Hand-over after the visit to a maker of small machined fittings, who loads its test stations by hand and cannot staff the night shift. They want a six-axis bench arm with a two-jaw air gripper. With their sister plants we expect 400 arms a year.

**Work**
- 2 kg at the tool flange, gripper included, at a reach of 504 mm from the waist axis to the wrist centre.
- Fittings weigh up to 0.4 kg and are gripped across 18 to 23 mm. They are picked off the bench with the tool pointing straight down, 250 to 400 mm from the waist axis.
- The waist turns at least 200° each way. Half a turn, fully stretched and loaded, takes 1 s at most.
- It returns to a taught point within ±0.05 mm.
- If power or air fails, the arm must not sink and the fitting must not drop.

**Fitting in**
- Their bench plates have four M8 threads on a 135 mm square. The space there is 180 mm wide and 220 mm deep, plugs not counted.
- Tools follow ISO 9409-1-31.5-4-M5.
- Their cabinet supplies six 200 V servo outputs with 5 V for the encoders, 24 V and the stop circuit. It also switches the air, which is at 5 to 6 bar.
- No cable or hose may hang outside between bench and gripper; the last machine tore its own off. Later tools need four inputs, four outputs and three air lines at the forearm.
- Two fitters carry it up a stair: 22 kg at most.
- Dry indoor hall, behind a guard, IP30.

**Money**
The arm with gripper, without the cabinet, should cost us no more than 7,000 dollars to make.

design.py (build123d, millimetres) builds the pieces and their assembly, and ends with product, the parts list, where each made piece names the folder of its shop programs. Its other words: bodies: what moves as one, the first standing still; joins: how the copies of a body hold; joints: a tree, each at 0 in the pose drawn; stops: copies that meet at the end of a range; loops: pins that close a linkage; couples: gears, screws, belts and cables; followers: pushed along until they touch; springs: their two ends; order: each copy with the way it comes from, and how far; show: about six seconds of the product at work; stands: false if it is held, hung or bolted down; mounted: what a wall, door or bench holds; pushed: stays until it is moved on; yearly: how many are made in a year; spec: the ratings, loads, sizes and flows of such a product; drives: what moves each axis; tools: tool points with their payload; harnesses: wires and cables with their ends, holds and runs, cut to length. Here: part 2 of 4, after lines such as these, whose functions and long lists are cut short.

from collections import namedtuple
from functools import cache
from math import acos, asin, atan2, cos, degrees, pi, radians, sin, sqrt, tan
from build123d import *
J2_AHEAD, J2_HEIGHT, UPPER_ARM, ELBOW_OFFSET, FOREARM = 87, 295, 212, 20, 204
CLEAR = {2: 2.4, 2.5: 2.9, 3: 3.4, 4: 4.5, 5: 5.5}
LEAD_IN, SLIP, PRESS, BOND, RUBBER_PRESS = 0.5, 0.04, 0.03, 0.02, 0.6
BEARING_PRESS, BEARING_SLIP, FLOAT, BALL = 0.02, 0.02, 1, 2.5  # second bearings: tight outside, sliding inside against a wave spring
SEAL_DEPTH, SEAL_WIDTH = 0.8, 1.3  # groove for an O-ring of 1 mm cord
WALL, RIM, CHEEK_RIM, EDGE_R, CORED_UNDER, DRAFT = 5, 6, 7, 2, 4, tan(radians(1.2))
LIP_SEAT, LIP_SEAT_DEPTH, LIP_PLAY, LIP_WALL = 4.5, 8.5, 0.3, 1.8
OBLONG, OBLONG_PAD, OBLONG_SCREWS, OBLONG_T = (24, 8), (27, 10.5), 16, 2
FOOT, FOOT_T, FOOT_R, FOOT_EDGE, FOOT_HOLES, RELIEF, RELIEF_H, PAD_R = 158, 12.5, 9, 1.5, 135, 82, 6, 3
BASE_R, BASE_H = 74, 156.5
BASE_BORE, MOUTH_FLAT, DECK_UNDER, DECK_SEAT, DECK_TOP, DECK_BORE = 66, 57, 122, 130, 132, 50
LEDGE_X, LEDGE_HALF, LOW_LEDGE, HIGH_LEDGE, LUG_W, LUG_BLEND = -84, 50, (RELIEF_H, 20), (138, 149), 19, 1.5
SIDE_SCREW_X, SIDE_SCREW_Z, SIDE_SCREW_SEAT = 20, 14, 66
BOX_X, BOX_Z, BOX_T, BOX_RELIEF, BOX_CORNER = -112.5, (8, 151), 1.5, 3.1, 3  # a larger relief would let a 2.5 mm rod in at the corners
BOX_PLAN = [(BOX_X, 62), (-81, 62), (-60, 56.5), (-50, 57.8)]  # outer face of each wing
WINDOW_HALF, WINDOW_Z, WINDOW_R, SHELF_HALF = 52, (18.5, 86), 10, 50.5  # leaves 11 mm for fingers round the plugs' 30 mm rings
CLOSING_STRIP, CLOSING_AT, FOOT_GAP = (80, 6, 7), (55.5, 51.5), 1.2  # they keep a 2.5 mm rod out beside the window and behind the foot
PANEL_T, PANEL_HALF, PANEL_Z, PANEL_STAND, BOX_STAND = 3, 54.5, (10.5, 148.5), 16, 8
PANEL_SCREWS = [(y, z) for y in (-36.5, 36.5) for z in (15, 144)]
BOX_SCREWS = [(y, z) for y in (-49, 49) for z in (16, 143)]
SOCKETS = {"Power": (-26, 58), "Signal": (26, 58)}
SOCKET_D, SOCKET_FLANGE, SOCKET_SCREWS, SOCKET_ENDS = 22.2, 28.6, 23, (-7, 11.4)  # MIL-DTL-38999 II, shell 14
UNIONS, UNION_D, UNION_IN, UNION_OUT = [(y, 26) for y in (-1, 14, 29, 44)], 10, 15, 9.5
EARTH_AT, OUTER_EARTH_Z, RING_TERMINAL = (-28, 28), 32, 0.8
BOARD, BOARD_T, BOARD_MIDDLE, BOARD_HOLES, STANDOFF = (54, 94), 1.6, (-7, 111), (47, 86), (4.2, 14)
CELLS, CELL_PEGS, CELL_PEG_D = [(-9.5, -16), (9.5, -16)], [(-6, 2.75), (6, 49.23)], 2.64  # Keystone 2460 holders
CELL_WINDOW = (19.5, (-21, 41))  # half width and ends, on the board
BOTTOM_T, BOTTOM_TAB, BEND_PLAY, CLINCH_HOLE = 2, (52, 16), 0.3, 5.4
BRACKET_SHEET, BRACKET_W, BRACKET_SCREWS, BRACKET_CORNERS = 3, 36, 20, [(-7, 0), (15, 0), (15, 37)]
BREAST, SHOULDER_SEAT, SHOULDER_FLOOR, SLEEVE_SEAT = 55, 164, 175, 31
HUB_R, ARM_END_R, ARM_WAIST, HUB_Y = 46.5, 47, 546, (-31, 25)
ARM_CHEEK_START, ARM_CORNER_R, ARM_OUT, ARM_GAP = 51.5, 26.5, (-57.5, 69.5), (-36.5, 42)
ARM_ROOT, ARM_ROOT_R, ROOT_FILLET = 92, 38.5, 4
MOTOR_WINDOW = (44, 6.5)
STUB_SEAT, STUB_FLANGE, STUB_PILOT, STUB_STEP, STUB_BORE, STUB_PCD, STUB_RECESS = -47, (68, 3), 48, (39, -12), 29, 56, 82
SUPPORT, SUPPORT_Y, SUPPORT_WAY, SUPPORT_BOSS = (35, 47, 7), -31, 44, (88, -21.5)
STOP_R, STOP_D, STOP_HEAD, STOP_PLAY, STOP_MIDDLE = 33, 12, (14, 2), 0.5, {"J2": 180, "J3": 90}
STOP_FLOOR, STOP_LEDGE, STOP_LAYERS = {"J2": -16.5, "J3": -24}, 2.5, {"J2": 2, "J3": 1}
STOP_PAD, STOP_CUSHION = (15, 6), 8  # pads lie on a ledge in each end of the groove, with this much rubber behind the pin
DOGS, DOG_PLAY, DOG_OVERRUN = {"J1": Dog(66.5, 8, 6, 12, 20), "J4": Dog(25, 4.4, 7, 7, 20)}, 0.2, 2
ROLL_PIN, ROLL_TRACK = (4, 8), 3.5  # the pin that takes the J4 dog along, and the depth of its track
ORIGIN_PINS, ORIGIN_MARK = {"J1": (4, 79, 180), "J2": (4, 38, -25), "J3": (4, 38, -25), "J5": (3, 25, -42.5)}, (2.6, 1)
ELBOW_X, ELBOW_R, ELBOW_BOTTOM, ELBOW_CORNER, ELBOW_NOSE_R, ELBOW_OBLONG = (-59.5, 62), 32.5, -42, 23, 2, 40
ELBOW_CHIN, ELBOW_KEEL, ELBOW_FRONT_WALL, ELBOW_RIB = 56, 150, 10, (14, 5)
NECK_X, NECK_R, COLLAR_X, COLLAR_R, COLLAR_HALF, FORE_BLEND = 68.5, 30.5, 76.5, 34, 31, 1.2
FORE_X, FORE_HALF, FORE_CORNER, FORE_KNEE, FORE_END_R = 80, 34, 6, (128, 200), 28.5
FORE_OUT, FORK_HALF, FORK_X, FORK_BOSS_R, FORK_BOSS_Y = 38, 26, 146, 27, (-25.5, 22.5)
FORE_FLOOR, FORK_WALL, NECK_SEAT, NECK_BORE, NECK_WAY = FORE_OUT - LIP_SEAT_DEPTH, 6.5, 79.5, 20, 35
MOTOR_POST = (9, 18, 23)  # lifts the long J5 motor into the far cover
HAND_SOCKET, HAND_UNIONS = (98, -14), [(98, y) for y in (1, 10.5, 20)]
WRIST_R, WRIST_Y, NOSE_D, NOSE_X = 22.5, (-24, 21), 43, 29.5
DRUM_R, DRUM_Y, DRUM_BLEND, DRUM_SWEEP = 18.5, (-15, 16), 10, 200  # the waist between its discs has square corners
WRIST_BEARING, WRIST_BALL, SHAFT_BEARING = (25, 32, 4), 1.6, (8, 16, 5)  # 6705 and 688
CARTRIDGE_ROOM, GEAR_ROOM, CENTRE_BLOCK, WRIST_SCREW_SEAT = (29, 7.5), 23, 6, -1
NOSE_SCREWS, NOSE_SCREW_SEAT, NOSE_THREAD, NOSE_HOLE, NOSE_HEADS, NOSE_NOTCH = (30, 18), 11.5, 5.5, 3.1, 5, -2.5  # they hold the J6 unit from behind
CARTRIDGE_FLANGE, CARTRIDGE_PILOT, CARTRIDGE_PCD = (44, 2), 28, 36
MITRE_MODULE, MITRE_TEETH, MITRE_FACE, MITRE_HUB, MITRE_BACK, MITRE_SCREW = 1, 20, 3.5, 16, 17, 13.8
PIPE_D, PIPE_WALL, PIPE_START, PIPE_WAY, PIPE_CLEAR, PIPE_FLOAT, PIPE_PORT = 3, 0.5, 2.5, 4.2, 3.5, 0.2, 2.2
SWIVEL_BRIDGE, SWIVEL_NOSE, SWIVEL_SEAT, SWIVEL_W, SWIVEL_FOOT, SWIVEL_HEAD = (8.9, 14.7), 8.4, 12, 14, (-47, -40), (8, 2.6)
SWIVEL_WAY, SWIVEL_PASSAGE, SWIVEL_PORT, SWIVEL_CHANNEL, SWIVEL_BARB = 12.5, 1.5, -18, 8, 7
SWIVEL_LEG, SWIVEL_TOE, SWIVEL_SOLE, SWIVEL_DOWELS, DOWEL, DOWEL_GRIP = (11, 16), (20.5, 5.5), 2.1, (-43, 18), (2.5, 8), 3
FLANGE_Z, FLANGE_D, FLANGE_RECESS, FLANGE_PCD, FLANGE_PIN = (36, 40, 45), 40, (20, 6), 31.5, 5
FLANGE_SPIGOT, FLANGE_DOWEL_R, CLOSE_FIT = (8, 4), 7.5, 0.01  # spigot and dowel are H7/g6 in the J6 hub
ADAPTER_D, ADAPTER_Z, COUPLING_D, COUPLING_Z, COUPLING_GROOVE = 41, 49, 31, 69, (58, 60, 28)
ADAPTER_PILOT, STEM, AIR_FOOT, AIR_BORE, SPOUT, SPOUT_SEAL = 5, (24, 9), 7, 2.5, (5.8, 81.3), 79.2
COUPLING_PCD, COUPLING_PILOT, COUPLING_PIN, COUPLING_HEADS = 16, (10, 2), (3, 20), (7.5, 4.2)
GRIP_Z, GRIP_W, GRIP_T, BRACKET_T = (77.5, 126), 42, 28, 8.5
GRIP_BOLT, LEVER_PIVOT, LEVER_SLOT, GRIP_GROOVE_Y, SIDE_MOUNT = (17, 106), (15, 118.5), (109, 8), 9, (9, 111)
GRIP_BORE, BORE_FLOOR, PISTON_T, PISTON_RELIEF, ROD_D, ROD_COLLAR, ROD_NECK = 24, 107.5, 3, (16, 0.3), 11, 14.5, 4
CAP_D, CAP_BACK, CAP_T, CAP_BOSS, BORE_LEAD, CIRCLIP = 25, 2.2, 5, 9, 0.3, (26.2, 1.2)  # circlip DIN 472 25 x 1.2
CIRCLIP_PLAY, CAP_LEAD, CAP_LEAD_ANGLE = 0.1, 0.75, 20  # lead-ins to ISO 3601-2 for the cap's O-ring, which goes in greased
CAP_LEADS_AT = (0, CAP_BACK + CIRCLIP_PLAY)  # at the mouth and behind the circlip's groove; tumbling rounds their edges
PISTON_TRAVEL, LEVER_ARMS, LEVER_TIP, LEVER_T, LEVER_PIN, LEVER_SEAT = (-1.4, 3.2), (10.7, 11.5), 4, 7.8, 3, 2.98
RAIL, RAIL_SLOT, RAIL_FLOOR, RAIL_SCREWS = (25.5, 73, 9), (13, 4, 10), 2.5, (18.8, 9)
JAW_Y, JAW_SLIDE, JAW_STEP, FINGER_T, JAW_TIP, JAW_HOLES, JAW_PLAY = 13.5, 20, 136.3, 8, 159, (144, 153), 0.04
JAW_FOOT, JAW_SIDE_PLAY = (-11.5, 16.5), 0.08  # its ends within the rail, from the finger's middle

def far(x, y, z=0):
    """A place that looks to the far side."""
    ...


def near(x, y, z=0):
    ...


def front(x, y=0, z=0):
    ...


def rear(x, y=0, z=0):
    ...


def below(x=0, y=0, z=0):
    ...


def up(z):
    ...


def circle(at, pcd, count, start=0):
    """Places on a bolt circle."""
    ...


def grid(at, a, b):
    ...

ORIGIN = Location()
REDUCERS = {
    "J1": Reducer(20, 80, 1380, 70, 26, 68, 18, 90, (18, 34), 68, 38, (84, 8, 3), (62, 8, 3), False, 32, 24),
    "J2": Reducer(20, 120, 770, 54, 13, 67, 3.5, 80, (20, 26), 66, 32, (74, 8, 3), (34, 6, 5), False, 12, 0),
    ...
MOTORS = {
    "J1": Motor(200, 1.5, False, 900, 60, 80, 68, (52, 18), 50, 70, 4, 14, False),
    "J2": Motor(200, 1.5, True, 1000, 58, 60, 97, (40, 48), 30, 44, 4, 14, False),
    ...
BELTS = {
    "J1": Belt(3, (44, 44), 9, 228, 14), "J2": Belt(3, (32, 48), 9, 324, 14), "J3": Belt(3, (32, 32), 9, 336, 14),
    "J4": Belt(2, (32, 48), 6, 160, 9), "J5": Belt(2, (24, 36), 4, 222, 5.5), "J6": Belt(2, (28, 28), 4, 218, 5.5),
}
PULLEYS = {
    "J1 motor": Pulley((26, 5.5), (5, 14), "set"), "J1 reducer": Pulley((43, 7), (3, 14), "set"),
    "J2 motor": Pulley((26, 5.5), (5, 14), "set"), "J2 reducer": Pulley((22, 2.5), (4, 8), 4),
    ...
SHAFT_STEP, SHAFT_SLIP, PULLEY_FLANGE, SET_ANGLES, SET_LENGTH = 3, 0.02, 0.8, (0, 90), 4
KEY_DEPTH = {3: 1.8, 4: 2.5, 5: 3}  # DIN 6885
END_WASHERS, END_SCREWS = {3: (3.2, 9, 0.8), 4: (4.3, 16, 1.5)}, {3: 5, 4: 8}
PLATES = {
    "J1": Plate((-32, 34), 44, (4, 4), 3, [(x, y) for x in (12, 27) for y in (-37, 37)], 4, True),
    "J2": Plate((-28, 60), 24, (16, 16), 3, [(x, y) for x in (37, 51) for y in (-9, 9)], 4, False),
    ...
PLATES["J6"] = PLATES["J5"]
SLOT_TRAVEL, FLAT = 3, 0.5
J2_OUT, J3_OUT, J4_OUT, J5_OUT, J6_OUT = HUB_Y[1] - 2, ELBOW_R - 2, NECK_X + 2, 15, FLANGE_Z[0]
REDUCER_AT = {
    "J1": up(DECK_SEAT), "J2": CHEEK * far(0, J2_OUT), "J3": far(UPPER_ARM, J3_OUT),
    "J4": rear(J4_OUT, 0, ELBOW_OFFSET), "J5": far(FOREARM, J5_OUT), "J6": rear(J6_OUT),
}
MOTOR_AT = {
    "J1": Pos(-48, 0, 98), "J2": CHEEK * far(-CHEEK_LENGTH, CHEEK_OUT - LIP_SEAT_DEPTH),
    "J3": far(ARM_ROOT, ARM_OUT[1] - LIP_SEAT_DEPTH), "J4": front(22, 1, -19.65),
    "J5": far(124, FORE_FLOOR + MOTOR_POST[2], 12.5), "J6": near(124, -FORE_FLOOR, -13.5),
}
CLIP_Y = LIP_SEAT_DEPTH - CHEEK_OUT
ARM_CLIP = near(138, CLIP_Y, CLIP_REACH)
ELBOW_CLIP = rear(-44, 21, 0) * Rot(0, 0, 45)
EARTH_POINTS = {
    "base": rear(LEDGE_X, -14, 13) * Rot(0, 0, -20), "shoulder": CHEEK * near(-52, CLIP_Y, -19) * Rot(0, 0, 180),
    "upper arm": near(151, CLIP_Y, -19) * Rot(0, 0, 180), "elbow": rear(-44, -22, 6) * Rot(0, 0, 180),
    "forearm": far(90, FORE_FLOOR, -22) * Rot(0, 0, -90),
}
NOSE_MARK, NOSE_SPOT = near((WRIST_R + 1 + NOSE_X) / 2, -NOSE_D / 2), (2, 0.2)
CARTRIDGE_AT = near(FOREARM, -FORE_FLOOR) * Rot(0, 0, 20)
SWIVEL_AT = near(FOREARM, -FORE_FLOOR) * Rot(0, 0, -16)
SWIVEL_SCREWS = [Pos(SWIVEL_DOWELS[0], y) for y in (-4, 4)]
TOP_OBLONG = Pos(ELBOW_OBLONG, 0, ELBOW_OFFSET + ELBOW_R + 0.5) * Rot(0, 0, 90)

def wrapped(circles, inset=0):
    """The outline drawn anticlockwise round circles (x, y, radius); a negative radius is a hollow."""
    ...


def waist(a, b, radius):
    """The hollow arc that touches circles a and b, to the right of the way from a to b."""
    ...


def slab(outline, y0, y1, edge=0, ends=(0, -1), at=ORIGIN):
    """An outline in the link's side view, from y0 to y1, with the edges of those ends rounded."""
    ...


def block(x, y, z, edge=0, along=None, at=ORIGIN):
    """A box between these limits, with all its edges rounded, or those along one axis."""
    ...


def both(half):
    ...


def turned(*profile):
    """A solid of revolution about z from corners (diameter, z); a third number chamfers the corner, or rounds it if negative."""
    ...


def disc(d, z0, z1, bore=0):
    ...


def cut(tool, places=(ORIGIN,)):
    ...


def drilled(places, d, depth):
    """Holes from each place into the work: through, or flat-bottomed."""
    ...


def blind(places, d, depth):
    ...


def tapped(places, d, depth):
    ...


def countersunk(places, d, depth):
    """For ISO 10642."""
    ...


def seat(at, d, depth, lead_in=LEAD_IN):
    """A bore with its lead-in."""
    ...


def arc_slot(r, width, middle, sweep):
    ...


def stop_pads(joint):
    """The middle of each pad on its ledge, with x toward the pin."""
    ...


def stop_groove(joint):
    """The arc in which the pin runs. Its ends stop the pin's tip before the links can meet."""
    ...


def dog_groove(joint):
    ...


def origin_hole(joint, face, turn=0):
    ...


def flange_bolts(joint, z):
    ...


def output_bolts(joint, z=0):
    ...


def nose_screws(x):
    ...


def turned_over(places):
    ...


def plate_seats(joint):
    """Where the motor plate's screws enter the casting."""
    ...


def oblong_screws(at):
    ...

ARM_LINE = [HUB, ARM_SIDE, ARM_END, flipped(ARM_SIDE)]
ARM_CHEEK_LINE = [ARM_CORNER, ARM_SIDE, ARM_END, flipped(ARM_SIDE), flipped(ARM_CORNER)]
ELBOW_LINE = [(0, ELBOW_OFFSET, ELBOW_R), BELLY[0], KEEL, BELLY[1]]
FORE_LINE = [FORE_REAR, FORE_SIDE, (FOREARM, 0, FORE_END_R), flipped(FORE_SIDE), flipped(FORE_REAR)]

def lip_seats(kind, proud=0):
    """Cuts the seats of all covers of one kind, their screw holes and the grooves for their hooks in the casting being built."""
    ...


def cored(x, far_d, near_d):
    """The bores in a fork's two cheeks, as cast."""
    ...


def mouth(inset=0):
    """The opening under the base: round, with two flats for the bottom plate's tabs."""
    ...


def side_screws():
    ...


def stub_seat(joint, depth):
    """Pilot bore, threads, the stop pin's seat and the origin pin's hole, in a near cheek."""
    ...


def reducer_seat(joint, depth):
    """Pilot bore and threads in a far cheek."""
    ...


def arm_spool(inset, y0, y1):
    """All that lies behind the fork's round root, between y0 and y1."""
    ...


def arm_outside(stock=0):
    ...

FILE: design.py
def arm_room(stock=0):
    j3, deck, window = REDUCERS["J3"], ARM_OUT[1] - LIP_SEAT_DEPTH, MOTOR_WINDOW[0] / 2 - stock
    with BuildPart() as motor_deck:
        add(block((ARM_CHEEK_START, ARM_ROOT + 35), (deck - 8, deck + stock), both(HUB_R)))
        cut(block(both(window), ARM_OUT, both(window), MOTOR_WINDOW[1] - stock, Axis.Y), [Pos(ARM_ROOT, 0)])
    with BuildPart() as room:
        add(slab(wrapped(ARM_LINE, CHEEK_RIM), HUB_Y[0] + WALL, HUB_Y[1] - RIM, EDGE_R))
        add(slab(wrapped(ARM_CHEEK_LINE, CHEEK_RIM), *ARM_OUT))
        add(arm_spool(WALL, *ARM_OUT), mode=Mode.INTERSECT)
        add(slab(wrapped(ARM_CHEEK_LINE, CHEEK_RIM), ARM_OUT[0] - 5, ARM_GAP[0] - WALL, EDGE_R, [-1]))
        add(slab(wrapped(ARM_CHEEK_LINE, CHEEK_RIM), ARM_GAP[1] + WALL, ARM_OUT[1] + 5, EDGE_R, [0]))
        cut(motor_deck.part)
        cut(far(0, 0) * disc(SUPPORT_BOSS[0], HUB_Y[0], STOP_FLOOR["J2"] + 3))
        cut(far(0, 0) * disc(SUPPORT_WAY - 0.5, J2_OUT - RIM - stock, J2_OUT))
        cut(far(UPPER_ARM, 0) * disc(j3.flange_d + 2, ARM_GAP[1], J3_OUT + j3.flange[0] + stock))
        cut(far(UPPER_ARM, 0) * disc(SUPPORT_BOSS[0], CLIP_Y, ARM_GAP[0]))
        cut(disc(10, -10, stock), [ARM_CLIP, EARTH_POINTS["upper arm"]])
        add(far(0, 0) * disc(SUPPORT_WAY - 2 * stock, HUB_Y[0] - 1, 0))
        add(cored(UPPER_ARM, j3.body_d, STUB_PILOT))
    return room.part


def hub_seats(joint, near_face, far_face, web):
    """Both sides of a link that turns in a fork: bearing seat and stop groove, pilot and bolt circle."""
    unit = REDUCERS[joint]
    seat(near(0, near_face), SUPPORT[1] - BEARING_PRESS, SUPPORT_Y + SUPPORT[2] - near_face)
    extrude(stop_groove(joint), STOP_FLOOR[joint] - near_face, dir=(0, -1, 0), mode=Mode.SUBTRACT)
    cut(disc(STOP_PAD[0], 0, STOP_FLOOR[joint] - STOP_LEDGE - near_face), stop_pads(joint))
    blind([origin_hole(joint, near(0, near_face))], ORIGIN_PINS[joint][0], 6)
    seat(far(0, far_face), unit.out_d, 2)
    drilled(output_bolts(joint), CLEAR[unit.out_bolts[2]], web)


def make_upper_arm():
    with BuildPart() as arm:
        add(arm_outside())
        cut(arm_room())
        lip_seats("arm")
        hub_seats("J2", *HUB_Y, RIM)
        reducer_seat("J3", REDUCERS["J3"].flange[0])
        stub_seat("J3", -ELBOW_R - STUB_SEAT)
        drilled(plate_seats("J3"), 4, 8)
        tapped([ARM_CLIP, EARTH_POINTS["upper arm"]], 3, 7.5)
    return arm.part


def elbow_prism(inset, x0, x1):
    return slab(wrapped(ELBOW_LINE, inset), x0, x1, at=Rot(0, 0, -90))


def elbow_block(inset, x0, x1, edge):
    """A barrel on the J4 axis, over a belly that is rounded off about J3."""
    chin, side = 2 * (ELBOW_CHIN - inset), 2 * ELBOW_R
    with BuildPart() as body:
        add(far(0, 0) * Rot(0, 0, 180) * turned((0, -side), (chin - 2 * side * DRAFT, -side), (chin, 0), (chin - 2 * side * DRAFT, side), (0, side)))
        add(block((x0, 0), both(2 * ELBOW_R), both(2 * ELBOW_R)))
        add(elbow_prism(inset, x0, x1), mode=Mode.INTERSECT)
        add(front(0, 0, ELBOW_OFFSET) * turned((0, x0), (2 * (ELBOW_R - inset), x0), (2 * (ELBOW_R - inset), x1, -edge), (0, x1)))
    return body.part


def elbow_outside(stock=0):
    with BuildPart() as elbow:
        add(elbow_block(0, ELBOW_X[0] - stock, ELBOW_X[1] - 1, ELBOW_NOSE_R))
        add(front(0, 0, ELBOW_OFFSET) * disc(2 * NECK_R, 0, ELBOW_X[1] + stock))
        with BuildSketch(Plane(TOP_OBLONG)):
            SlotOverall(*OBLONG_PAD)
        extrude(amount=-RIM)
    return elbow.part


def elbow_room(stock=0):
    j4, rib = REDUCERS["J4"], plate_seats("J4")[0].position
    with BuildPart() as room:
        add(elbow_block(LIP_SEAT - 0.3, ELBOW_X[0] + LIP_SEAT_DEPTH, ELBOW_X[1] - ELBOW_FRONT_WALL, 1))
        cut(far(0, 0) * disc(SUPPORT_BOSS[0], -ELBOW_R, SUPPORT_BOSS[1]))
        cut(far(0, 0) * disc(REDUCERS["J3"].out_d + 8, J3_OUT - WALL + 1, ELBOW_R))
        cut(far(0, 0) * disc(SUPPORT_WAY - 4, J3_OUT - WALL - stock, ELBOW_R))
        for way in both(1):  # ribs for the motor plate
            cut(block((rib.X + 1, ELBOW_X[1]), (MOTOR_AT["J4"].position.Y + way * ELBOW_RIB[0], way * ELBOW_R), (rib.Z - ELBOW_RIB[1] / 2, rib.Z + ELBOW_RIB[1] / 2)))
        cut(disc(7, -10, stock), plate_seats("J4"))
        cut(block(both(13), both(4), (-8.5, 0)), [TOP_OBLONG])
        for (x, y, z), way in ((ELBOW_CLIP.position, 1), (EARTH_POINTS["elbow"].position, -1)):
            cut(block((x, x + 11), (y - 4 * way, way * ELBOW_R), (z - 4, z + 4), 3, Axis.X))
        add(elbow_prism(RIM, ELBOW_X[0] - 5, ELBOW_X[0] + LIP_SEAT_DEPTH))
        add(front(0, 0, ELBOW_OFFSET) * disc(j4.body_d - CORED_UNDER, ELBOW_X[1] - ELBOW_FRONT_WALL, ELBOW_X[1] + 5))
    return room.part


def make_elbow():
    j4 = REDUCERS["J4"]
    with BuildPart() as elbow:
        add(elbow_outside())
        cut(elbow_room())
        lip_seats("elbow")
        drilled([near(0, -ELBOW_R)], SUPPORT_WAY, ELBOW_R + SUPPORT_BOSS[1])
        hub_seats("J3", -ELBOW_R, ELBOW_R, WALL)
        seat(front(ELBOW_X[1], 0, ELBOW_OFFSET), j4.body_d, j4.length - j4.flange[1] + 1)
        tapped(turned_over(flange_bolts("J4", j4.flange[1])), j4.bolts[2], 7.5)
        tapped(plate_seats("J4"), 3, 7)
        tapped([ELBOW_CLIP, EARTH_POINTS["elbow"]], 3, 7.5)
        blind([far(ELBOW_X[1] - RIM, ELBOW_R, ELBOW_OFFSET)], *ORIGIN_MARK)
        tapped(oblong_screws(TOP_OBLONG), 2, 3.8)
    return elbow.part


def motor_post(stock):
    """Stands on the fork's wall, under the J5 motor's plate"""
    (thick, wide, high), (a, b) = MOTOR_POST, plate_seats("J5")
    with BuildPart() as post:
        with BuildSketch(Plane(far(*(a.position + b.position) / 2) * Pos(1.5, 0, stock))):
            RectangleRounded(thick, wide, 3)
        extrude(amount=-high - stock - 1, taper=-1.2)
    return post.part


def forearm_outside(stock=0):
    collar, boss, flare = 2 * COLLAR_R, 2 * FORK_BOSS_R, 2 * FORE_BLEND + 0.2
    with BuildPart() as neck:
        add(front(0) * turned((0, NECK_X - stock), (2 * NECK_R, NECK_X - stock), (2 * NECK_R, COLLAR_X, -2.5), (collar, COLLAR_X, -1),
                              (collar, FORE_X + 0.1, -FORE_BLEND), (collar + flare, FORE_X + 0.1), (collar + flare, FORE_X + RIM), (0, FORE_X + RIM)))
        add(block((0, FORK_X), both(FORE_OUT), both(COLLAR_HALF)), mode=Mode.INTERSECT)
    with BuildPart() as forearm:
        add(slab(wrapped(FORE_LINE), *both(FORE_OUT + stock)))
        cut(block((FORK_X, 2 * FOREARM), both(FORK_HALF), both(2 * FORE_HALF), 3, Axis.Z))
        fillet(forearm.edges().filter_by(Axis.Z, reverse=True).filter_by(lambda e: e.center().X >= FORK_X - 0.1 and abs(e.center().Y) < FORK_HALF + 0.1), EDGE_R)
        add(far(FOREARM, 0) * turned((0, FORK_BOSS_Y[1]), (boss, FORK_BOSS_Y[1], -1.5), (boss, FORK_HALF + 0.1, -FORE_BLEND),
                                     (boss + flare, FORK_HALF + 0.1), (boss + flare, FORE_FLOOR), (0, FORE_FLOOR)))
        add(far(FOREARM, 0) * disc(boss, -FORE_FLOOR, FORK_BOSS_Y[0]))
        add(neck.part)
        add(motor_post(stock))
    return forearm.part


def forearm_room(stock=0):
    with BuildPart() as room:
        add(slab(wrapped(FORE_LINE, RIM), *both(FORE_OUT + 5)))
        cut(block((FORK_X - FORK_WALL, 2 * FOREARM), both(FORE_FLOOR + stock), both(2 * FORE_HALF)))
        add(front(0) * disc(NECK_WAY + 12, NECK_SEAT - 1, FORE_X + RIM + 1))
        cut(front(0) * disc(NECK_WAY - 1, NECK_X, NECK_SEAT + stock))
        cut(block((-RIM, 4), (-4, RIM + 2), (-11, stock), EDGE_R, Axis.Z), [far(*EARTH_POINTS["forearm"].position)])
        cut(motor_post(stock))
        add(cored(FOREARM, REDUCERS["J5"].body_d, CARTRIDGE_PILOT))
    return room.part


def make_forearm():
    dog = DOGS["J4"]
    with BuildPart() as forearm:
        add(forearm_outside())
        cut(forearm_room())
        lip_seats("forearm")
        lip_seats("drive")
        add(motor_post(0))
        seat(rear(NECK_X), REDUCERS["J4"].out_d, J4_OUT - NECK_X)
        seat(rear(J4_OUT), NECK_BORE, NECK_SEAT - J4_OUT)
        drilled(output_bolts("J4"), CLEAR[3], NECK_SEAT - J4_OUT)
        drilled([front(FORK_X)], NECK_WAY, FORK_WALL)  # the driver's way to the neck screws
        reducer_seat("J5", FORE_FLOOR - FORK_BOSS_Y[1])
        seat(CARTRIDGE_AT, CARTRIDGE_PILOT, FORE_FLOOR + FORK_BOSS_Y[0])
        drilled(circle(CARTRIDGE_AT, CARTRIDGE_PCD, 3), 2.5, FORE_FLOOR + FORK_BOSS_Y[0])
        drilled([SWIVEL_AT * at for at in SWIVEL_SCREWS], 2, FORE_FLOOR - FORK_HALF)
        drilled([SWIVEL_AT * Pos(x, 0) for x in SWIVEL_DOWELS], DOWEL[0] - BEARING_PRESS, FORE_FLOOR + FORK_BOSS_Y[0])
        tapped([*plate_seats("J5"), *plate_seats("J6"), EARTH_POINTS["forearm"]], 3, 7)
        cut(disc(2 * dog.r + dog.width, -ROLL_TRACK, 0, 2 * dog.r - dog.width), [rear(NECK_X)])
        extrude(rear(NECK_X) * dog_groove("J4"), dog.depth, dir=(1, 0, 0), mode=Mode.SUBTRACT)
        blind([far(NECK_X + ROLL_TRACK, NECK_R)], *ORIGIN_MARK)
        drilled([origin_hole("J5", near(FOREARM, -FORE_FLOOR), -90)], ORIGIN_PINS["J5"][0], FORE_FLOOR + FORK_BOSS_Y[0])
        drilled([Pos(*HAND_SOCKET, FORE_HALF)], 12, RIM)  # M12 x 1
        drilled([Pos(*at, FORE_HALF) for at in HAND_UNIONS], 5, RIM)
    return forearm.part


# ---------------------------------------------------------------- sheet metal

def folded(corners, t):
    """The edge view of a sheet, bent at an inner radius of one thickness; it lies to the left of the corners."""
    face = [Vector(*p) for p in corners]
    ways = [(b - a).normalized() for a, b in zip(face, face[1:])]
    lefts = [Vector(-w.Y, w.X) for w in ways]
    back = [p + (a + b) * (t / (1 + a.dot(b))) for p, a, b in zip(face, lefts[:1] + lefts, lefts + lefts[-1:])]
    with BuildSketch() as edge:
        Polygon(*face, *back[::-1], align=None)
        for p, q, a, b in zip(face[1:], back[1:], ways, ways[1:]):
            outer, inner = (p, q) if a.cross(b).Z > 0 else (q, p)
            fillet(edge.vertices().sort_by_distance(inner)[0], t)
            fillet(edge.vertices().sort_by_distance(outer)[0], 2 * t)
    return edge.sketch


def box_flap(top):
    """Lid or floor of the connector box, beyond its bend."""
    half, start = BOX_PLAN[0][1] - BOX_RELIEF, BOX_X + 2 * BOX_RELIEF
    edge = [(start, half), *[(x, min(y, BOX_PLAN[2][1] if x > LEDGE_X + 5 else y) - BOX_RELIEF + 1 * (x > LEDGE_X + 5)) for x,
            y in BOX_PLAN[1:]]] if top else [
                (start, half), (-FOOT / 2 - FOOT_GAP, half), (-FOOT / 2 - FOOT_GAP, LEDGE_HALF + FOOT_GAP), (LEDGE_X - 0.5, LEDGE_HALF + FOOT_GAP)]
    with BuildSketch() as flap:
        Polygon(*[(x, -y) for x, y in edge], *edge[::-1], align=None)
        if top:
            Circle(BASE_R + 0.8, mode=Mode.SUBTRACT)
            Rectangle(2 * (0.8 - LEDGE_X), LUG_W + 1.6, mode=Mode.SUBTRACT)
    return flap.sketch


def box_window():
    """Round the ports, in y and z; its top edge is folded in as a shelf under the cells"""
    with BuildSketch() as window:
        with Locations((0, WINDOW_Z[0])):
            RectangleRounded(2 * WINDOW_HALF, WINDOW_Z[1] - WINDOW_Z[0], WINDOW_R, align=(Align.CENTER, Align.MIN))
        with Locations((0, WINDOW_Z[1] - WINDOW_R)):
            Rectangle(2 * (SHELF_HALF + BOX_T), WINDOW_R + BOX_RELIEF, align=(Align.CENTER, Align.MIN))
    return window.sketch


def make_connector_box():
    low, high = BOX_Z
    start = BOX_X + 2 * BOX_RELIEF
    with BuildPart() as box:
        extrude(up(low) * folded([*BOX_PLAN[::-1], *[(x, -y) for x, y in BOX_PLAN]], BOX_T), high - low, dir=(0, 0, 1))
        chamfer([edge for edge in box.edges().group_by(Axis.Z)[-1] if edge.center().X > BOX_PLAN[-1][0] - 1], BOX_CORNER)
        for heights in ((low, low + BOX_RELIEF), (high - BOX_RELIEF, high)):
            cut(block((BOX_X, BOX_X + BOX_RELIEF), both(BASE_R), heights))
        cut(block((-FOOT / 2 - FOOT_GAP, 0), both(BASE_R), (0, FOOT_T + 0.8)))  # the wings clear the foot
        add(slab(folded([(start, high), (BOX_X, high), (BOX_X, low), (start, low)], BOX_T), *both(BOX_PLAN[0][1] - BOX_RELIEF)))
        extrude(up(high - BOX_T) * box_flap(True), BOX_T)
        extrude(up(low) * box_flap(False), BOX_T)
        extrude(Plane.YZ.offset(BOX_X) * box_window(), BOX_T, mode=Mode.SUBTRACT)
        shelf = [(BOX_X, WINDOW_Z[1] + 2 * BOX_RELIEF), (BOX_X, WINDOW_Z[1]), (BOX_X + BOX_STAND + 1, WINDOW_Z[1])]
        add(slab(folded(shelf, BOX_T), *both(SHELF_HALF)))
        drilled([rear(BOX_X, y, z) for y, z in BOX_SCREWS], CLEAR[3], BOX_T)
    return box.part


def make_closing_strip():
    """Stuck inside the box, it fills the gap before the connector plate's edge."""
    length, width, thick = CLOSING_STRIP
    return block(both(length / 2), both(width / 2), (0, thick))


def on_panel(y, z, height=PANEL_T):
    return Pos(-y, z, height)


BOARD_AT = on_panel(*BOARD_MIDDLE, 0) * Rot(0, 0, -90)  # within the plate


def connector_plate_outline():
    with BuildSketch() as outline:
        with Locations((0, sum(PANEL_Z) / 2)):
            RectangleRounded(2 * PANEL_HALF, PANEL_Z[1] - PANEL_Z[0], 3)
        with Locations(*[on_panel(*at, 0) for at in SOCKETS.values()]):
            Circle(SOCKET_D / 2 + 0.25, mode=Mode.SUBTRACT)
        half, (y0, y1) = CELL_WINDOW
        with Locations(BOARD_AT * Pos(0, (y0 + y1) / 2)):  # the cells are changed through it
            RectangleRounded(2 * half, y1 - y0, 3, mode=Mode.SUBTRACT)
    return outline.sketch


def connector_plate_holes():
    """Places and diameter: for its own screws, the board's standoffs, the air fittings and the earth stud."""
    return [([on_panel(*at) for at in PANEL_SCREWS], CLEAR[4]), (grid(BOARD_AT * up(PANEL_T), *BOARD_HOLES), STANDOFF[0]),
            ([on_panel(*at) for at in UNIONS], UNION_D + 0.2), ([on_panel(*EARTH_AT)], 4)]


def socket_screws():
    """Countersunk, so that the plugs' coupling rings go home on the plate"""
    return [hole for at in SOCKETS.values() for hole in grid(on_panel(*at), SOCKET_SCREWS, SOCKET_SCREWS)]


def make_connector_plate():
    with BuildPart() as plate:
        extrude(connector_plate_outline(), PANEL_T)
        for places, d in connector_plate_holes():
            drilled(places, d, PANEL_T)
        countersunk(socket_screws(), 2.5, PANEL_T)
        drilled([on_panel(*at) for at in BOX_SCREWS], 3, PANEL_T)
    return plate.part


def bottom_outline():
    with BuildSketch() as outline:
        add(mouth(0.4))
        Rectangle(FOOT, 2 * (MOUTH_FLAT - 3 * BOTTOM_T), mode=Mode.INTERSECT)
        with GridLocations(0, BRACKET_SCREWS, 1, 2):
            Circle(CLEAR[3] / 2, mode=Mode.SUBTRACT)
    return outline.sketch


def make_bottom_plate():
    half, (width, height) = MOUTH_FLAT - BEND_PLAY, BOTTOM_TAB
    with BuildPart() as plate:
        extrude(Plane.YZ * folded([(-half, height), (-half, 0), (half, 0), (half, height)], BOTTOM_T), width / 2, both=True)
        extrude(bottom_outline(), BOTTOM_T)
        drilled([below(0, y) for y in both(BRACKET_SCREWS / 2)], CLEAR[3], BOTTOM_T)
        drilled([up(-RELIEF_H) * at for at in side_screws()], CLINCH_HOLE, SIDE_SCREW_SEAT - half + BOTTOM_T)
    return plate.part


def make_cable_bracket():
    """A fence that keeps the harness's swinging loop off the J1 motor's plugs."""
    with BuildPart() as bracket:
        extrude(Plane.XZ * folded(BRACKET_CORNERS, BRACKET_SHEET), BRACKET_W / 2, both=True)
        drilled([below(0, y) for y in both(BRACKET_SCREWS / 2)], 3, BRACKET_SHEET)
    return bracket.part

def motor_plate_outline(joint):
    plate, motor = PLATES[joint], MOTORS[joint]
    with BuildSketch() as outline:
        with Locations((sum(plate.x) / 2, 0)):
            Rectangle(plate.x[1] - plate.x[0], 2 * plate.half)
        for end, radius in zip((0, -1), plate.corner):
            fillet(outline.vertices().group_by(Axis.X)[end], radius)
        Circle(motor.pilot / 2 + 0.1, mode=Mode.SUBTRACT)
        with Locations(*plate.slots):
            SlotCenterToCenter(SLOT_TRAVEL, CLEAR[plate.screw], mode=Mode.SUBTRACT)
    return outline.sketch


def make_motor_plate(joint):
    plate, motor = PLATES[joint], MOTORS[joint]
    with BuildPart() as part:
        extrude(motor_plate_outline(joint), plate.t)
        bolts = circle(up(plate.t), motor.pcd, 4, 45)
        if motor.screw == 2:  # sunk, since the belt runs over them
            countersunk(bolts, motor.screw, plate.t)
        else:
            drilled(bolts, CLEAR[motor.screw], plate.t)
    return part.part


def make_oblong_plate():
    with BuildPart() as plate:
        with BuildSketch():
            SlotOverall(*OBLONG)
        extrude(amount=OBLONG_T)
        countersunk(oblong_screws(up(OBLONG_T)), 2, OBLONG_T)
    return plate.part


def make_battery_board():
    with BuildPart() as board:
        add(block(both(BOARD[0] / 2), both(BOARD[1] / 2), (0, BOARD_T)))
        drilled(grid(up(BOARD_T), *BOARD_HOLES), 3.2, BOARD_T)
        drilled([Pos(*cell) * Pos(*peg, BOARD_T) for cell in CELLS for peg in CELL_PEGS], CELL_PEG_D, BOARD_T)
    return board.part


# ---------------------------------------------------------------- turned pieces of the joints

def stub_section():
    (flange, t), shoulder, d = STUB_FLANGE, STUB_SEAT - SUPPORT_Y + FLOAT, SUPPORT[0] - BEARING_SLIP
    end = shoulder - FLOAT - SUPPORT[2] - LEAD_IN
    return [(STUB_BORE, end, 1), (d, end, LEAD_IN), (d, shoulder), (STUB_STEP[0], shoulder, 0.3), STUB_STEP,
            (STUB_PILOT - SLIP, STUB_STEP[1], LEAD_IN), (STUB_PILOT - SLIP, 0), (flange, 0), (flange, t, 0.3), (STUB_BORE, t, -2.5)]


def make_stub():
    t = STUB_FLANGE[1]
    with BuildPart() as stub:
        add(turned(*stub_section()))
        drilled(circle(up(t), STUB_PCD, 4, 45), CLEAR[3], t)
    return stub.part


def stop_pin_section(joint):
    (head, height), d, length = STOP_HEAD, STOP_D - BEARING_SLIP, STOP_FLOOR[joint] - STUB_SEAT - STOP_PLAY
    return [(0, length), (d, length, LEAD_IN), (d, height), (head - SLIP, height), (head - SLIP, 0), (0, 0)]


def make_stop_pin(joint):
    """Its head is trapped by the stub's flange. On J2 the crushed pads put 165 MPa in the pin and 155 on its seat."""
    with BuildPart() as pin:
        add(turned(*stop_pin_section(joint)))
    return pin.part


def make_stop_pad():
    """TPU of 64 Shore D, 24 MPa at a fifth of squeeze. On J2 two give 3.5 kN and take 3 J in their 1.7 mm; arm and load have 2.8 J at full speed."""
    (d, height), pin = STOP_PAD, STOP_CUSHION + (STOP_D - STOP_PAD[0]) / 2
    with BuildPart() as pad:
        with BuildSketch():
            Circle(d / 2 - BOND)
            with Locations((pin, 0)):
                Circle(STOP_D / 2, mode=Mode.SUBTRACT)
            split(bisect_by=Plane.YZ.offset(pin - 1), keep=Keep.BOTTOM)
        extrude(amount=height)
    return pad.part


def make_dog(joint):
    dog = DOGS[joint]
    with BuildPart() as part:
        extrude(arc_slot(dog.r, dog.width - DOG_PLAY, 0, dog.span), dog.height, dir=(0, 0, 1))
    return part.part


def belt_in_reducer(joint):
    """The belt's middle plane, along the reducer's axis."""
    return (REDUCER_AT[joint].inverse() * MOTOR_AT[joint] * up(BELTS[joint].stand)).position.Z


def pulley_at(joint, unit):
    """In the frame of its motor or reducer: the belt's middle, looking to the shaft's end. J6's second pulley is on the bevel shaft."""
    if unit == "motor" or joint == "J6":
        return up(BELTS[joint].stand)
    middle = belt_in_reducer(joint)
    return up(middle) if middle > 0 else below(z=middle)


Journal = namedtuple("Journal", "d half shoulder face end screws key_at")


def journal(joint, unit):
    """A pulley's seat, from the belt's middle: half the teeth's width, both faces, the shaft's end, the set screws and the key."""
    (_, hub), key, held = PULLEYS[f"{joint} {unit}"]
    d, half, flange = (MOTORS[joint].shaft, BELTS[joint].width / 2 + 0.3, PULLEY_FLANGE) if unit == "motor" else (
        REDUCERS[joint].shaft, BELTS[joint].width / 2 + 0.5, 0)
    shoulder, face = -half - flange - max(hub, 0), half + flange - min(hub, 0)
    end = face - 2 * END_WASHERS[held][2] - 0.3 if held in END_WASHERS else face
    key_at = front(d / 2 - KEY_DEPTH[key[0]], 0, (shoulder + end) / 2) if key else None
    return Journal(d, half, shoulder, face, end, (shoulder if hub > 0 else face) + hub / 2, key_at)


def flat(d, middle, length=4):
    return block((d / 2 - FLAT, d), both(d), (middle - length / 2, middle + length / 2))


def set_places(at):
    return [at * Rot(0, 0, angle) for angle in SET_ANGLES]


def shaft_end(joint, unit):
    """From the shoulder out, with its keyway or flats."""
    (_, key, held), j = PULLEYS[f"{joint} {unit}"], journal(joint, unit)
    with BuildPart() as end:
        add(turned((0, j.shoulder), (j.d - SHAFT_SLIP, j.shoulder), (j.d - SHAFT_SLIP, j.end, 0.3), (0, j.end)))
        if key:
            cut(make_key(*key), [j.key_at])
        elif held == "set":
            cut(flat(j.d, j.screws), set_places(ORIGIN))
        else:
            cut(flat(j.d, 0, j.face - j.shoulder))
    return pulley_at(joint, unit) * end.part


def along_reducer(joint, z):
    """A height in the pulley's frame, in the reducer's."""
    return (pulley_at(joint, "reducer") * up(z)).position.Z


def waist_sleeve_section():
    unit, top = REDUCERS["J1"], SHOULDER_FLOOR - DECK_SEAT
    d, bore, end, land = unit.bore - 1, unit.bore - 3, along_reducer("J1", journal("J1", "reducer").end + 3), SLEEVE_SEAT + 0.08
    return [(bore, end, -0.6), (d, end, 0.3), (d, unit.length + 0.3), (38, unit.length + 0.3), (38, unit.length + 2), (land, unit.length + 2),
            (land, top, 0.3), (bore, top, -4)]


def make_waist_sleeve():
    """Pressed into the shoulder and trapped by its flange; keeps the harness off the fast hollow shaft."""
    with BuildPart() as sleeve:
        add(turned(*waist_sleeve_section()))
    return sleeve.part


def roll_sleeve_section():
    unit = REDUCERS["J4"]
    d, land, bore, end = unit.bore - 0.6, unit.bore + 0.08, unit.bore - 1.8, along_reducer("J4", journal("J4", "reducer").end + 2)
    return [(bore, 0, -1), (NECK_BORE + 2.9, 0), (NECK_BORE + 2.9, 1.3), (land, 1.3), (land, unit.race - 1), (d, unit.race), (d, end), (bore, end, -0.5)]


def make_roll_sleeve():
    """Pressed into the J4 output and trapped by its flange."""
    with BuildPart() as sleeve:
        add(turned(*roll_sleeve_section()))
    return sleeve.part


# ---------------------------------------------------------------- wrist

def wrist_screws(z=0):
    """The four of the J5 unit's eight threads that lie clear of the gears."""
    return [at for at in output_bolts("J5", z) if at.position.X < 0]


def gland_seat(at, shoulder, depth):
    """Cuts the seat of a swivel head, the shoulder that keeps the pitch pipe in, and the air's way on"""
    drilled([at], *SWIVEL_HEAD)
    drilled([at], PIPE_CLEAR, shoulder)
    blind([at], PIPE_PORT, depth)


def make_wrist_housing():
    j5, j6 = REDUCERS["J5"], REDUCERS["J6"]
    with BuildPart() as housing:
        add(slab(wrapped([(0, 0, WRIST_R), *[(WRIST_R + 0.8, z, 0.2) for z in both(NOSE_D / 2 + 0.3)]]), *WRIST_Y))
        add(front(0) * disc(NOSE_D, WRIST_R - 2, NOSE_X))
        split(bisect_by=Plane(far(0, WRIST_Y[1])), keep=Keep.BOTTOM)
        cut(slab(arc_slot(DRUM_R + DRUM_BLEND, 2 * DRUM_BLEND, 180, DRUM_SWEEP), *DRUM_Y))
        seat(near(0, WRIST_Y[0]), WRIST_BEARING[1] - BEARING_PRESS, WRIST_BEARING[2])
        drilled([near(0, WRIST_Y[0])], *CARTRIDGE_ROOM)
        drilled([near(0, WRIST_Y[0])], GEAR_ROOM, -WRIST_Y[0] - CENTRE_BLOCK)
        seat(front(NOSE_X), j6.body_d, NOSE_X - MITRE_BACK)
        drilled([front(NOSE_X)], GEAR_ROOM, NOSE_X - CENTRE_BLOCK)
        seat(far(0, WRIST_Y[1]), j5.out_d, WRIST_Y[1] - J5_OUT)
        drilled(wrist_screws(), CLEAR[3], J5_OUT - WRIST_SCREW_SEAT)
        drilled(wrist_screws(WRIST_SCREW_SEAT - J5_OUT), 6, MITRE_BACK)
        drilled(nose_screws(NOSE_SCREW_SEAT), NOSE_HOLE, MITRE_BACK - NOSE_SCREW_SEAT)
        drilled(nose_screws(-DRUM_R), NOSE_HEADS, DRUM_R + NOSE_SCREW_SEAT)
        for _, y, z in (at.position for at in nose_screws(0)):  # takes off the feather edge over each mouth
            cut(block((-DRUM_R, NOSE_NOTCH), (y - NOSE_HEADS / 2, y + NOSE_HEADS / 2), (z, 2 * z)))
        gland_seat(near(0, -CENTRE_BLOCK), CENTRE_BLOCK - PIPE_START + PIPE_FLOAT, CENTRE_BLOCK + 1.2)  # the air turns the corner here
        drilled([front(CENTRE_BLOCK)], PIPE_D - PRESS, CENTRE_BLOCK - PIPE_START)
        drilled([front(CENTRE_BLOCK)], PIPE_D - 2 * PIPE_WALL, CENTRE_BLOCK)
        blind([origin_hole("J5", near(0, WRIST_Y[0]))], ORIGIN_PINS["J5"][0], 4)
        blind([NOSE_MARK], *NOSE_SPOT)
    return housing.part


CARTRIDGE_END, WRIST_FACE = MITRE_BACK - FORE_FLOOR, -WRIST_Y[0] - FORE_FLOOR  # from the cartridge's flange


def cartridge_section():
    (flange, t), end, (_, race, width) = CARTRIDGE_FLANGE, CARTRIDGE_END, SHAFT_BEARING
    shoulder, race, d = WRIST_FACE + FLOAT, race + BOND, WRIST_BEARING[0] - BEARING_SLIP
    return [(race, end, 0.3), (d, end, LEAD_IN), (d, shoulder), (CARTRIDGE_PILOT - SLIP, shoulder, 0.3),
            (CARTRIDGE_PILOT - SLIP, 0), (flange, 0), (flange, t, 0.3),
            (race, t, 0.3), (race, t - width), (race - 2, t - width), (race - 2, end + width), (race, end + width)]


def cartridge_holes():
    """For its three screws, and to let the swivel block's dowel through."""
    t = CARTRIDGE_FLANGE[1]
    return [*circle(up(t), CARTRIDGE_PCD, 3), CARTRIDGE_AT.inverse() * SWIVEL_AT * Pos(SWIVEL_DOWELS[1], 0, t)]


def make_cartridge():
    """Carries the wrist's near bearing outside and the bevel shaft inside"""
    t = CARTRIDGE_FLANGE[1]
    with BuildPart() as cartridge:
        add(turned(*cartridge_section()))
        drilled(cartridge_holes(), CLEAR[2.5], t)
    return cartridge.part


def bevel_shaft_section():
    d, collar, middle = SHAFT_BEARING[0] - BOND, CARTRIDGE_FLANGE[1], BELTS["J6"].stand
    half, end = BELTS["J6"].width / 2 + 0.5, CENTRE_BLOCK + 2.5 - FORE_FLOOR
    return [(PIPE_WAY, end), (d, end, 0.3), (d, collar), (d + 2, collar), (d + 2, middle - half), (d, middle - half), (d, middle + half, 0.3), (PIPE_WAY, middle + half)]


def make_bevel_shaft():
    d, middle = SHAFT_BEARING[0], BELTS["J6"].stand
    with BuildPart() as shaft:
        add(turned(*bevel_shaft_section()))
        cut(flat(d, middle, 2 * journal("J6", "reducer").half))
        cut(flat(d, MITRE_SCREW - FORE_FLOOR), set_places(ORIGIN))
    return shaft.part


def pipe_section(end):
    bore = PIPE_D - 2 * PIPE_WALL
    return [(bore, PIPE_START), (PIPE_D, PIPE_START, 0.3), (PIPE_D, end, 0.3), (bore, end)]


PITCH_PIPE_END, TOOL_PIPE_END = FORE_FLOOR + SWIVEL_SEAT - PIPE_FLOAT, J6_OUT - 1


def make_pipe(end):
    """The pitch pipe floats between two O-ring glands. The tool pipe is pressed home on a shoulder, and the flange turns
    on its other end. Each has 0.6 of room all round in the fast shaft that it passes"""
    with BuildPart() as pipe:
        add(turned(*pipe_section(end)))
    return pipe.part


def swivel_head_section():
    """The gland at each end of the pitch pipe. Its recess faces the floor of its seat, which shuts the O-ring in"""
    (d, length), recess = SWIVEL_HEAD, PIPE_D + 2 * SEAL_DEPTH
    return [(recess, 0), (d + PRESS, 0, 0.3), (d + PRESS, length), (PIPE_D + 0.1, length), (PIPE_D + 0.1, SEAL_WIDTH), (recess, SEAL_WIDTH)]


def make_swivel_head():
    with BuildPart() as head:
        add(turned(*swivel_head_section()))
    return head.part


def hose_channel():
    with BuildSketch() as channel:
        with Locations((SWIVEL_PORT, 0)):
            RectangleRounded(-SWIVEL_FOOT[0], SWIVEL_CHANNEL, 1.7, align=(Align.MAX, Align.CENTER))
    return channel.sketch


def make_swivel_block():
    """Bridges the J6 belt and brings the gripper's air to the J5 axis. A dowel in each foot, 61 apart, holds it there"""
    (under, top), (toe, instep) = SWIVEL_BRIDGE, SWIVEL_TOE
    with BuildPart() as swivel:
        with BuildSketch() as plan:
            with Locations((SWIVEL_FOOT[0], 0)):
                Rectangle(toe - SWIVEL_FOOT[0], SWIVEL_W, align=(Align.MIN, Align.CENTER))
            for end, radius in ((0, 2), (-1, 6)):
                fillet(plan.vertices().group_by(Axis.X)[end], radius)
        extrude(amount=top)
        for x, z in (((SWIVEL_FOOT[1], toe), (0, SWIVEL_SOLE)), ((SWIVEL_FOOT[1], SWIVEL_LEG[0]), (0, SWIVEL_NOSE)),
                     ((SWIVEL_FOOT[1], SWIVEL_PORT + 1), (0, under)), ((SWIVEL_LEG[1], toe), (instep, top))):
            cut(block(x, both(SWIVEL_W), z))
        gland_seat(below(z=SWIVEL_NOSE), SWIVEL_SEAT - SWIVEL_NOSE, SWIVEL_WAY + 0.8 - SWIVEL_NOSE)
        extrude(up(under - 0.3) * hose_channel(), top, mode=Mode.SUBTRACT)
        drilled([rear(SWIVEL_PORT, 0, SWIVEL_WAY)], SWIVEL_PASSAGE, -SWIVEL_PORT)
        tapped([rear(SWIVEL_PORT, 0, SWIVEL_WAY)], 3, 4)
        drilled([up(top) * at for at in SWIVEL_SCREWS], CLEAR[2], top)
        drilled([up(top) * at for at in SWIVEL_SCREWS], 4.2, top - under + 0.3)
        drilled([Pos(x, 0, top) for x in SWIVEL_DOWELS], DOWEL[0] + BEARING_SLIP, top)
    return swivel.part


def tool_flange_section():
    """A spigot centres it in the J6 hub, and holds the O-ring in which the tool pipe ends"""
    back, collar, face = FLANGE_Z
    (recess, depth), spigot, tip, gland = FLANGE_RECESS, FLANGE_SPIGOT[0] - CLOSE_FIT, back - FLANGE_SPIGOT[1], PIPE_D + 2 * SEAL_DEPTH
    return [(gland, tip), (spigot, tip, 0.3), (spigot, back), (NOSE_D, back, 0.3), (NOSE_D, collar, 0.3), (FLANGE_D - 0.02, collar),
            (FLANGE_D - 0.02, face, LEAD_IN), (recess, face, LEAD_IN), (recess, face - depth), (AIR_BORE, face - depth), (AIR_BORE, back),
            (PIPE_CLEAR, back), (PIPE_CLEAR, tip + SEAL_WIDTH), (gland, tip + SEAL_WIDTH)]


RECESS_FLOOR = FLANGE_Z[2] - FLANGE_RECESS[1]
FLANGE_SCREWS, FLANGE_DOWEL = turned_over(output_bolts("J6", J6_OUT - RECESS_FLOOR)), Pos(-FLANGE_DOWEL_R, 0, RECESS_FLOOR)


def make_tool_flange():
    """Its screws and its dowel lie flush in the floor, so that the whole depth of the recess is free for a tool's spigot."""
    back, collar, face = FLANGE_Z
    with BuildPart() as flange:
        add(turned(*tool_flange_section()))
        countersunk(FLANGE_SCREWS, 3, RECESS_FLOOR - back)
        drilled([FLANGE_DOWEL], DOWEL[0] - BEARING_PRESS, RECESS_FLOOR - back)
        drilled(circle(up(face), FLANGE_PCD, 4, 45), 5, face - back)
        drilled([Pos(FLANGE_PCD / 2, 0, face)], FLANGE_PIN, face - back)
        blind([near(0, -NOSE_D / 2, (back + collar) / 2)], *ORIGIN_MARK)
    return flange.part


def adapter_section():
    """Its foot seals on the floor of the flange's recess, and its spout takes the air on into the gripper"""
    face, stem, top, (spout, tip) = FLANGE_Z[2], STEM[0] - SLIP, ADAPTER_Z + STEM[1], SPOUT
    foot, pilot, root = RECESS_FLOOR + 0.05, FLANGE_RECESS[0] - SLIP, spout - 2 * SEAL_DEPTH
    spout -= 0.15
    return [(PIPE_D + 2, foot), (AIR_FOOT, foot, 0.3), (AIR_FOOT, face - ADAPTER_PILOT), (pilot, face - ADAPTER_PILOT, LEAD_IN), (pilot, face), (ADAPTER_D, face),
            (ADAPTER_D, ADAPTER_Z, 0.3), (stem, ADAPTER_Z), (stem, top, LEAD_IN), (spout, top),
            (spout, SPOUT_SEAL), (root, SPOUT_SEAL), (root, SPOUT_SEAL + SEAL_WIDTH), (spout, SPOUT_SEAL + SEAL_WIDTH),
            (spout, tip, 0.3), (AIR_BORE, tip), (AIR_BORE, foot + 0.7), (PIPE_D + 2, foot + 0.7)]


def coupling_screws(z):
    """They draw bracket and coupling down on the adapter, and a dowel clocks all three"""
    return circle(up(z), COUPLING_PCD, 4, 45)


def coupling_pin(z):
    return Pos(COUPLING_PCD / 2, 0, z)


def make_adapter():
    face, top = FLANGE_Z[2], ADAPTER_Z + STEM[1]
    with BuildPart() as adapter:
        add(turned(*adapter_section()))
        drilled(circle(up(ADAPTER_Z), FLANGE_PCD, 4, 45), CLEAR[5], ADAPTER_Z - face)
        drilled(circle(up(ADAPTER_Z), FLANGE_PCD, 4, 45), 7.4, 1.7)
        drilled([Pos(FLANGE_PCD / 2, 0, ADAPTER_Z)], FLANGE_PIN - PRESS, ADAPTER_Z - face)
        tapped(coupling_screws(top), 4, 11)
        blind([coupling_pin(top)], COUPLING_PIN[0] + SLIP, 5)
    return adapter.part


def coupling_section():
    (z0, z1, neck), (pilot, height), floor, bore = COUPLING_GROOVE, COUPLING_PILOT, ADAPTER_Z + STEM[1] + 0.5, SPOUT[0] + 0.5
    return [(STEM[0], ADAPTER_Z, LEAD_IN), (COUPLING_D, ADAPTER_Z), (COUPLING_D, z0), (neck, z0), (neck, z1), (COUPLING_D, z1), (COUPLING_D, COUPLING_Z),
            (pilot - SLIP, COUPLING_Z), (pilot - SLIP, COUPLING_Z + height, 0.3), (bore, COUPLING_Z + height), (bore, floor), (STEM[0], floor)]


def make_coupling():
    with BuildPart() as coupling:
        add(turned(*coupling_section()))
        drilled(coupling_screws(COUPLING_Z), CLEAR[4], COUPLING_Z - ADAPTER_Z)
        drilled([coupling_pin(COUPLING_Z)], COUPLING_PIN[0] - PRESS, COUPLING_Z - ADAPTER_Z)
    return coupling.part


# ---------------------------------------------------------------- gripper

def grip_bolts(x):
    return [rear(x, y, GRIP_BOLT[1]) for y in both(GRIP_BOLT[0])]


def make_gripper_bracket():
    back = -GRIP_T / 2 - BRACKET_T
    with BuildPart() as bracket:
        add(disc(GRIP_W, COUPLING_Z, GRIP_Z[0]))
        add(block((back, 0), both(GRIP_W / 2), (COUPLING_Z, GRIP_Z[0])))
        add(block((back, -GRIP_T / 2), both(GRIP_W / 2), GRIP_Z))
        seat(below(z=COUPLING_Z), COUPLING_PILOT[0], COUPLING_PILOT[1] + 0.5)
        drilled([up(GRIP_Z[0])], SPOUT[0] + 0.5, BRACKET_T)
        drilled(coupling_screws(GRIP_Z[0]), CLEAR[4], BRACKET_T)
        drilled(coupling_screws(GRIP_Z[0]), *COUPLING_HEADS)
        drilled([coupling_pin(GRIP_Z[0])], COUPLING_PIN[0] + SLIP, BRACKET_T)
        drilled(grip_bolts(back), CLEAR[4], BRACKET_T)
    return bracket.part


def cap_lead_d(depth):
    """The diameter of a lead-in for the cap's O-ring, that far from its wide end."""
    return CAP_D + 2 * (CAP_LEAD - depth) * tan(radians(CAP_LEAD_ANGLE))


def make_gripper_body():
    z0, z1 = GRIP_Z
    with BuildPart() as body:
        add(block(both(GRIP_T / 2), both(GRIP_W / 2), GRIP_Z))
        drilled([below(z=z0)], CAP_D, CAP_T)
        drilled([below(z=z0 + CAP_BACK - CIRCLIP[1])], CIRCLIP[0], CIRCLIP[1] + CIRCLIP_PLAY)
        cut(turned((0, 0), (cap_lead_d(0), 0), (CAP_D, CAP_LEAD), (0, CAP_LEAD)), [up(z0 + depth) for depth in CAP_LEADS_AT])
        seat(below(z=z0 + CAP_T), GRIP_BORE, BORE_FLOOR - z0 - CAP_T, BORE_LEAD)
        drilled([up(z1)], ROD_D, z1 - z0)
        cut(block(both(LEVER_SLOT[1] / 2), both(GRIP_W), (LEVER_SLOT[0], z1)))
        drilled([Pos(0, 7.8, LEVER_SLOT[0])], 2.2, LEVER_SLOT[0] - BORE_FLOOR)  # vents the spring's room
        for y in both(GRIP_GROOVE_Y):
            cut(block((GRIP_T / 2 - 1.5, GRIP_T), (y - 1.25, y + 1.25), GRIP_Z))
        cut(block(both(1.5), (GRIP_W / 2 - 1, GRIP_W), GRIP_Z), [ORIGIN, Rot(0, 0, 180)])
        drilled(grip_bolts(-GRIP_T / 2), 4, GRIP_T)
        drilled([front(GRIP_T / 2, y, LEVER_PIVOT[1]) for y in both(LEVER_PIVOT[0])], LEVER_SEAT, GRIP_T)
        tapped([near(x, -GRIP_W / 2, SIDE_MOUNT[1]) for x in both(SIDE_MOUNT[0])], 4, 6)  # to mount it by its narrow face
        tapped(grid(up(z1), *RAIL_SCREWS), 2.5, 6.5)
    return body.part


def cylinder_cap_section():
    """Lies between a shoulder and the circlip; O-ring 23 x 1 outside, the adapter's spout inside"""
    d, root, low, socket = CAP_D - 0.08, CAP_D - 2 * SEAL_DEPTH, (CAP_BACK + CAP_T - SEAL_WIDTH) / 2, SPOUT[1] - GRIP_Z[0] + 0.2
    return [(SPOUT[0], 0.2, LEAD_IN), (CAP_BOSS, 0.2), (CAP_BOSS, CAP_BACK), (d, CAP_BACK), (d, low), (root, low), (root, low + SEAL_WIDTH),
            (d, low + SEAL_WIDTH), (d, CAP_T, 0.2), (AIR_BORE, CAP_T), (AIR_BORE, socket), (SPOUT[0], socket)]


def make_cylinder_cap():
    with BuildPart() as cap:
        add(turned(*cylinder_cap_section()))
    return cap.part


def piston_back():
    return GRIP_Z[0] + CAP_T - PISTON_TRAVEL[0]


def piston_section():
    z, d, rod, stop = piston_back(), GRIP_BORE - 0.08, ROD_D - 0.06, BORE_FLOOR - PISTON_TRAVEL[1]
    root, low = GRIP_BORE - 1.8, z + (PISTON_T - SEAL_WIDTH) / 2  # a sliding seal is squeezed by a tenth only
    n0, n1 = (LEVER_PIVOT[1] + half for half in both(LEVER_TIP / 2 + JAW_PLAY))
    return [(0, z), (d, z, 0.3), (d, low), (root, low), (root, low + SEAL_WIDTH), (d, low + SEAL_WIDTH), (d, z + PISTON_T, 0.3), (ROD_COLLAR, z + PISTON_T),
            (ROD_COLLAR, stop), (rod, stop), (rod, n0), (ROD_NECK, n0), (ROD_NECK, n1), (rod, n1), (rod, n1 + 2, 0.3), (0, n1 + 2)]


def make_piston():
    """The collar ends the stroke; the neck takes the levers' tips"""
    z = piston_back()
    with BuildPart() as piston:
        add(turned(*piston_section()))
        drilled([below(z=z)], *PISTON_RELIEF)
    return piston.part


def make_lever():
    hub, inner, outer = (0, 0, 3.5), (LEVER_ARMS[0], 0, LEVER_TIP / 2), (0, LEVER_ARMS[1], LEVER_TIP / 2)
    with BuildPart() as lever:
        extrude(wrapped([hub, waist(hub, inner, 9), inner, waist(inner, outer, 6.5), outer, waist(outer, hub, 11)]), LEVER_T / 2, both=True)
        drilled([up(LEVER_T / 2)], LEVER_PIN + 0.05, LEVER_T)
    return lever.part


def make_rail(stock=0):
    """Hardened; floor, lips and mouth of the T-slot are then ground."""
    (width, length, t), (wide, high, mouth_w), z = RAIL, RAIL_SLOT, GRIP_Z[1]
    with BuildPart() as rail:
        add(block(both(width / 2), both(length / 2), (z, z + t)))
        cut(block(both(wide / 2), both(length), (z + RAIL_FLOOR + stock, z + RAIL_FLOOR + high - stock)))
        cut(block(both(mouth_w / 2 - stock), both(length), (z + RAIL_FLOOR + stock, z + t)))
        cut(block(both(LEVER_SLOT[1] / 2 + 0.25), both(6.5), (z, z + t), 2.5, Axis.Z), [Pos(0, y) for y in both(LEVER_PIVOT[0] + 1)])  # for the levers
        drilled(grid(up(z + t), *RAIL_SCREWS), CLEAR[2.5], t)
        drilled(grid(up(z + t), *RAIL_SCREWS), 4.8, 2.6)
    return rail.part


def make_jaw(stock=0):
    """The foot is hardened. Its sole and ledges, which take the grip's moment, are ground and run in grease."""
    (wide, high, mouth_w), floor = RAIL_SLOT, GRIP_Z[1] + RAIL_FLOOR
    half, pocket = mouth_w / 2 - JAW_SIDE_PLAY, LEVER_PIVOT[0] - JAW_Y
    with BuildPart() as jaw:
        add(block(both(wide / 2 - 0.2), JAW_FOOT, (floor + JAW_PLAY - stock, floor + high - JAW_PLAY + stock)))
        add(block(both(half), JAW_FOOT, (floor + 1, floor + high + 2)))
        add(block(both(half), both(JAW_SLIDE / 2), (floor + 1, JAW_STEP)))
        add(block(both(half), both(FINGER_T / 2), (floor + 1, JAW_TIP)))
        cut(block(both(wide), both(LEVER_TIP / 2 + JAW_PLAY), (floor - 1, floor + high + 0.2)), [Pos(0, pocket)])
        drilled([far(0, FINGER_T / 2, z) for z in JAW_HOLES], 4, FINGER_T)
    return jaw.part


# ---------------------------------------------------------------- bought units

def cup_d(unit):
    """A strain wave gear's size is its flexspline's diameter in tenths of an inch."""
    return round(unit.size * 2.54)
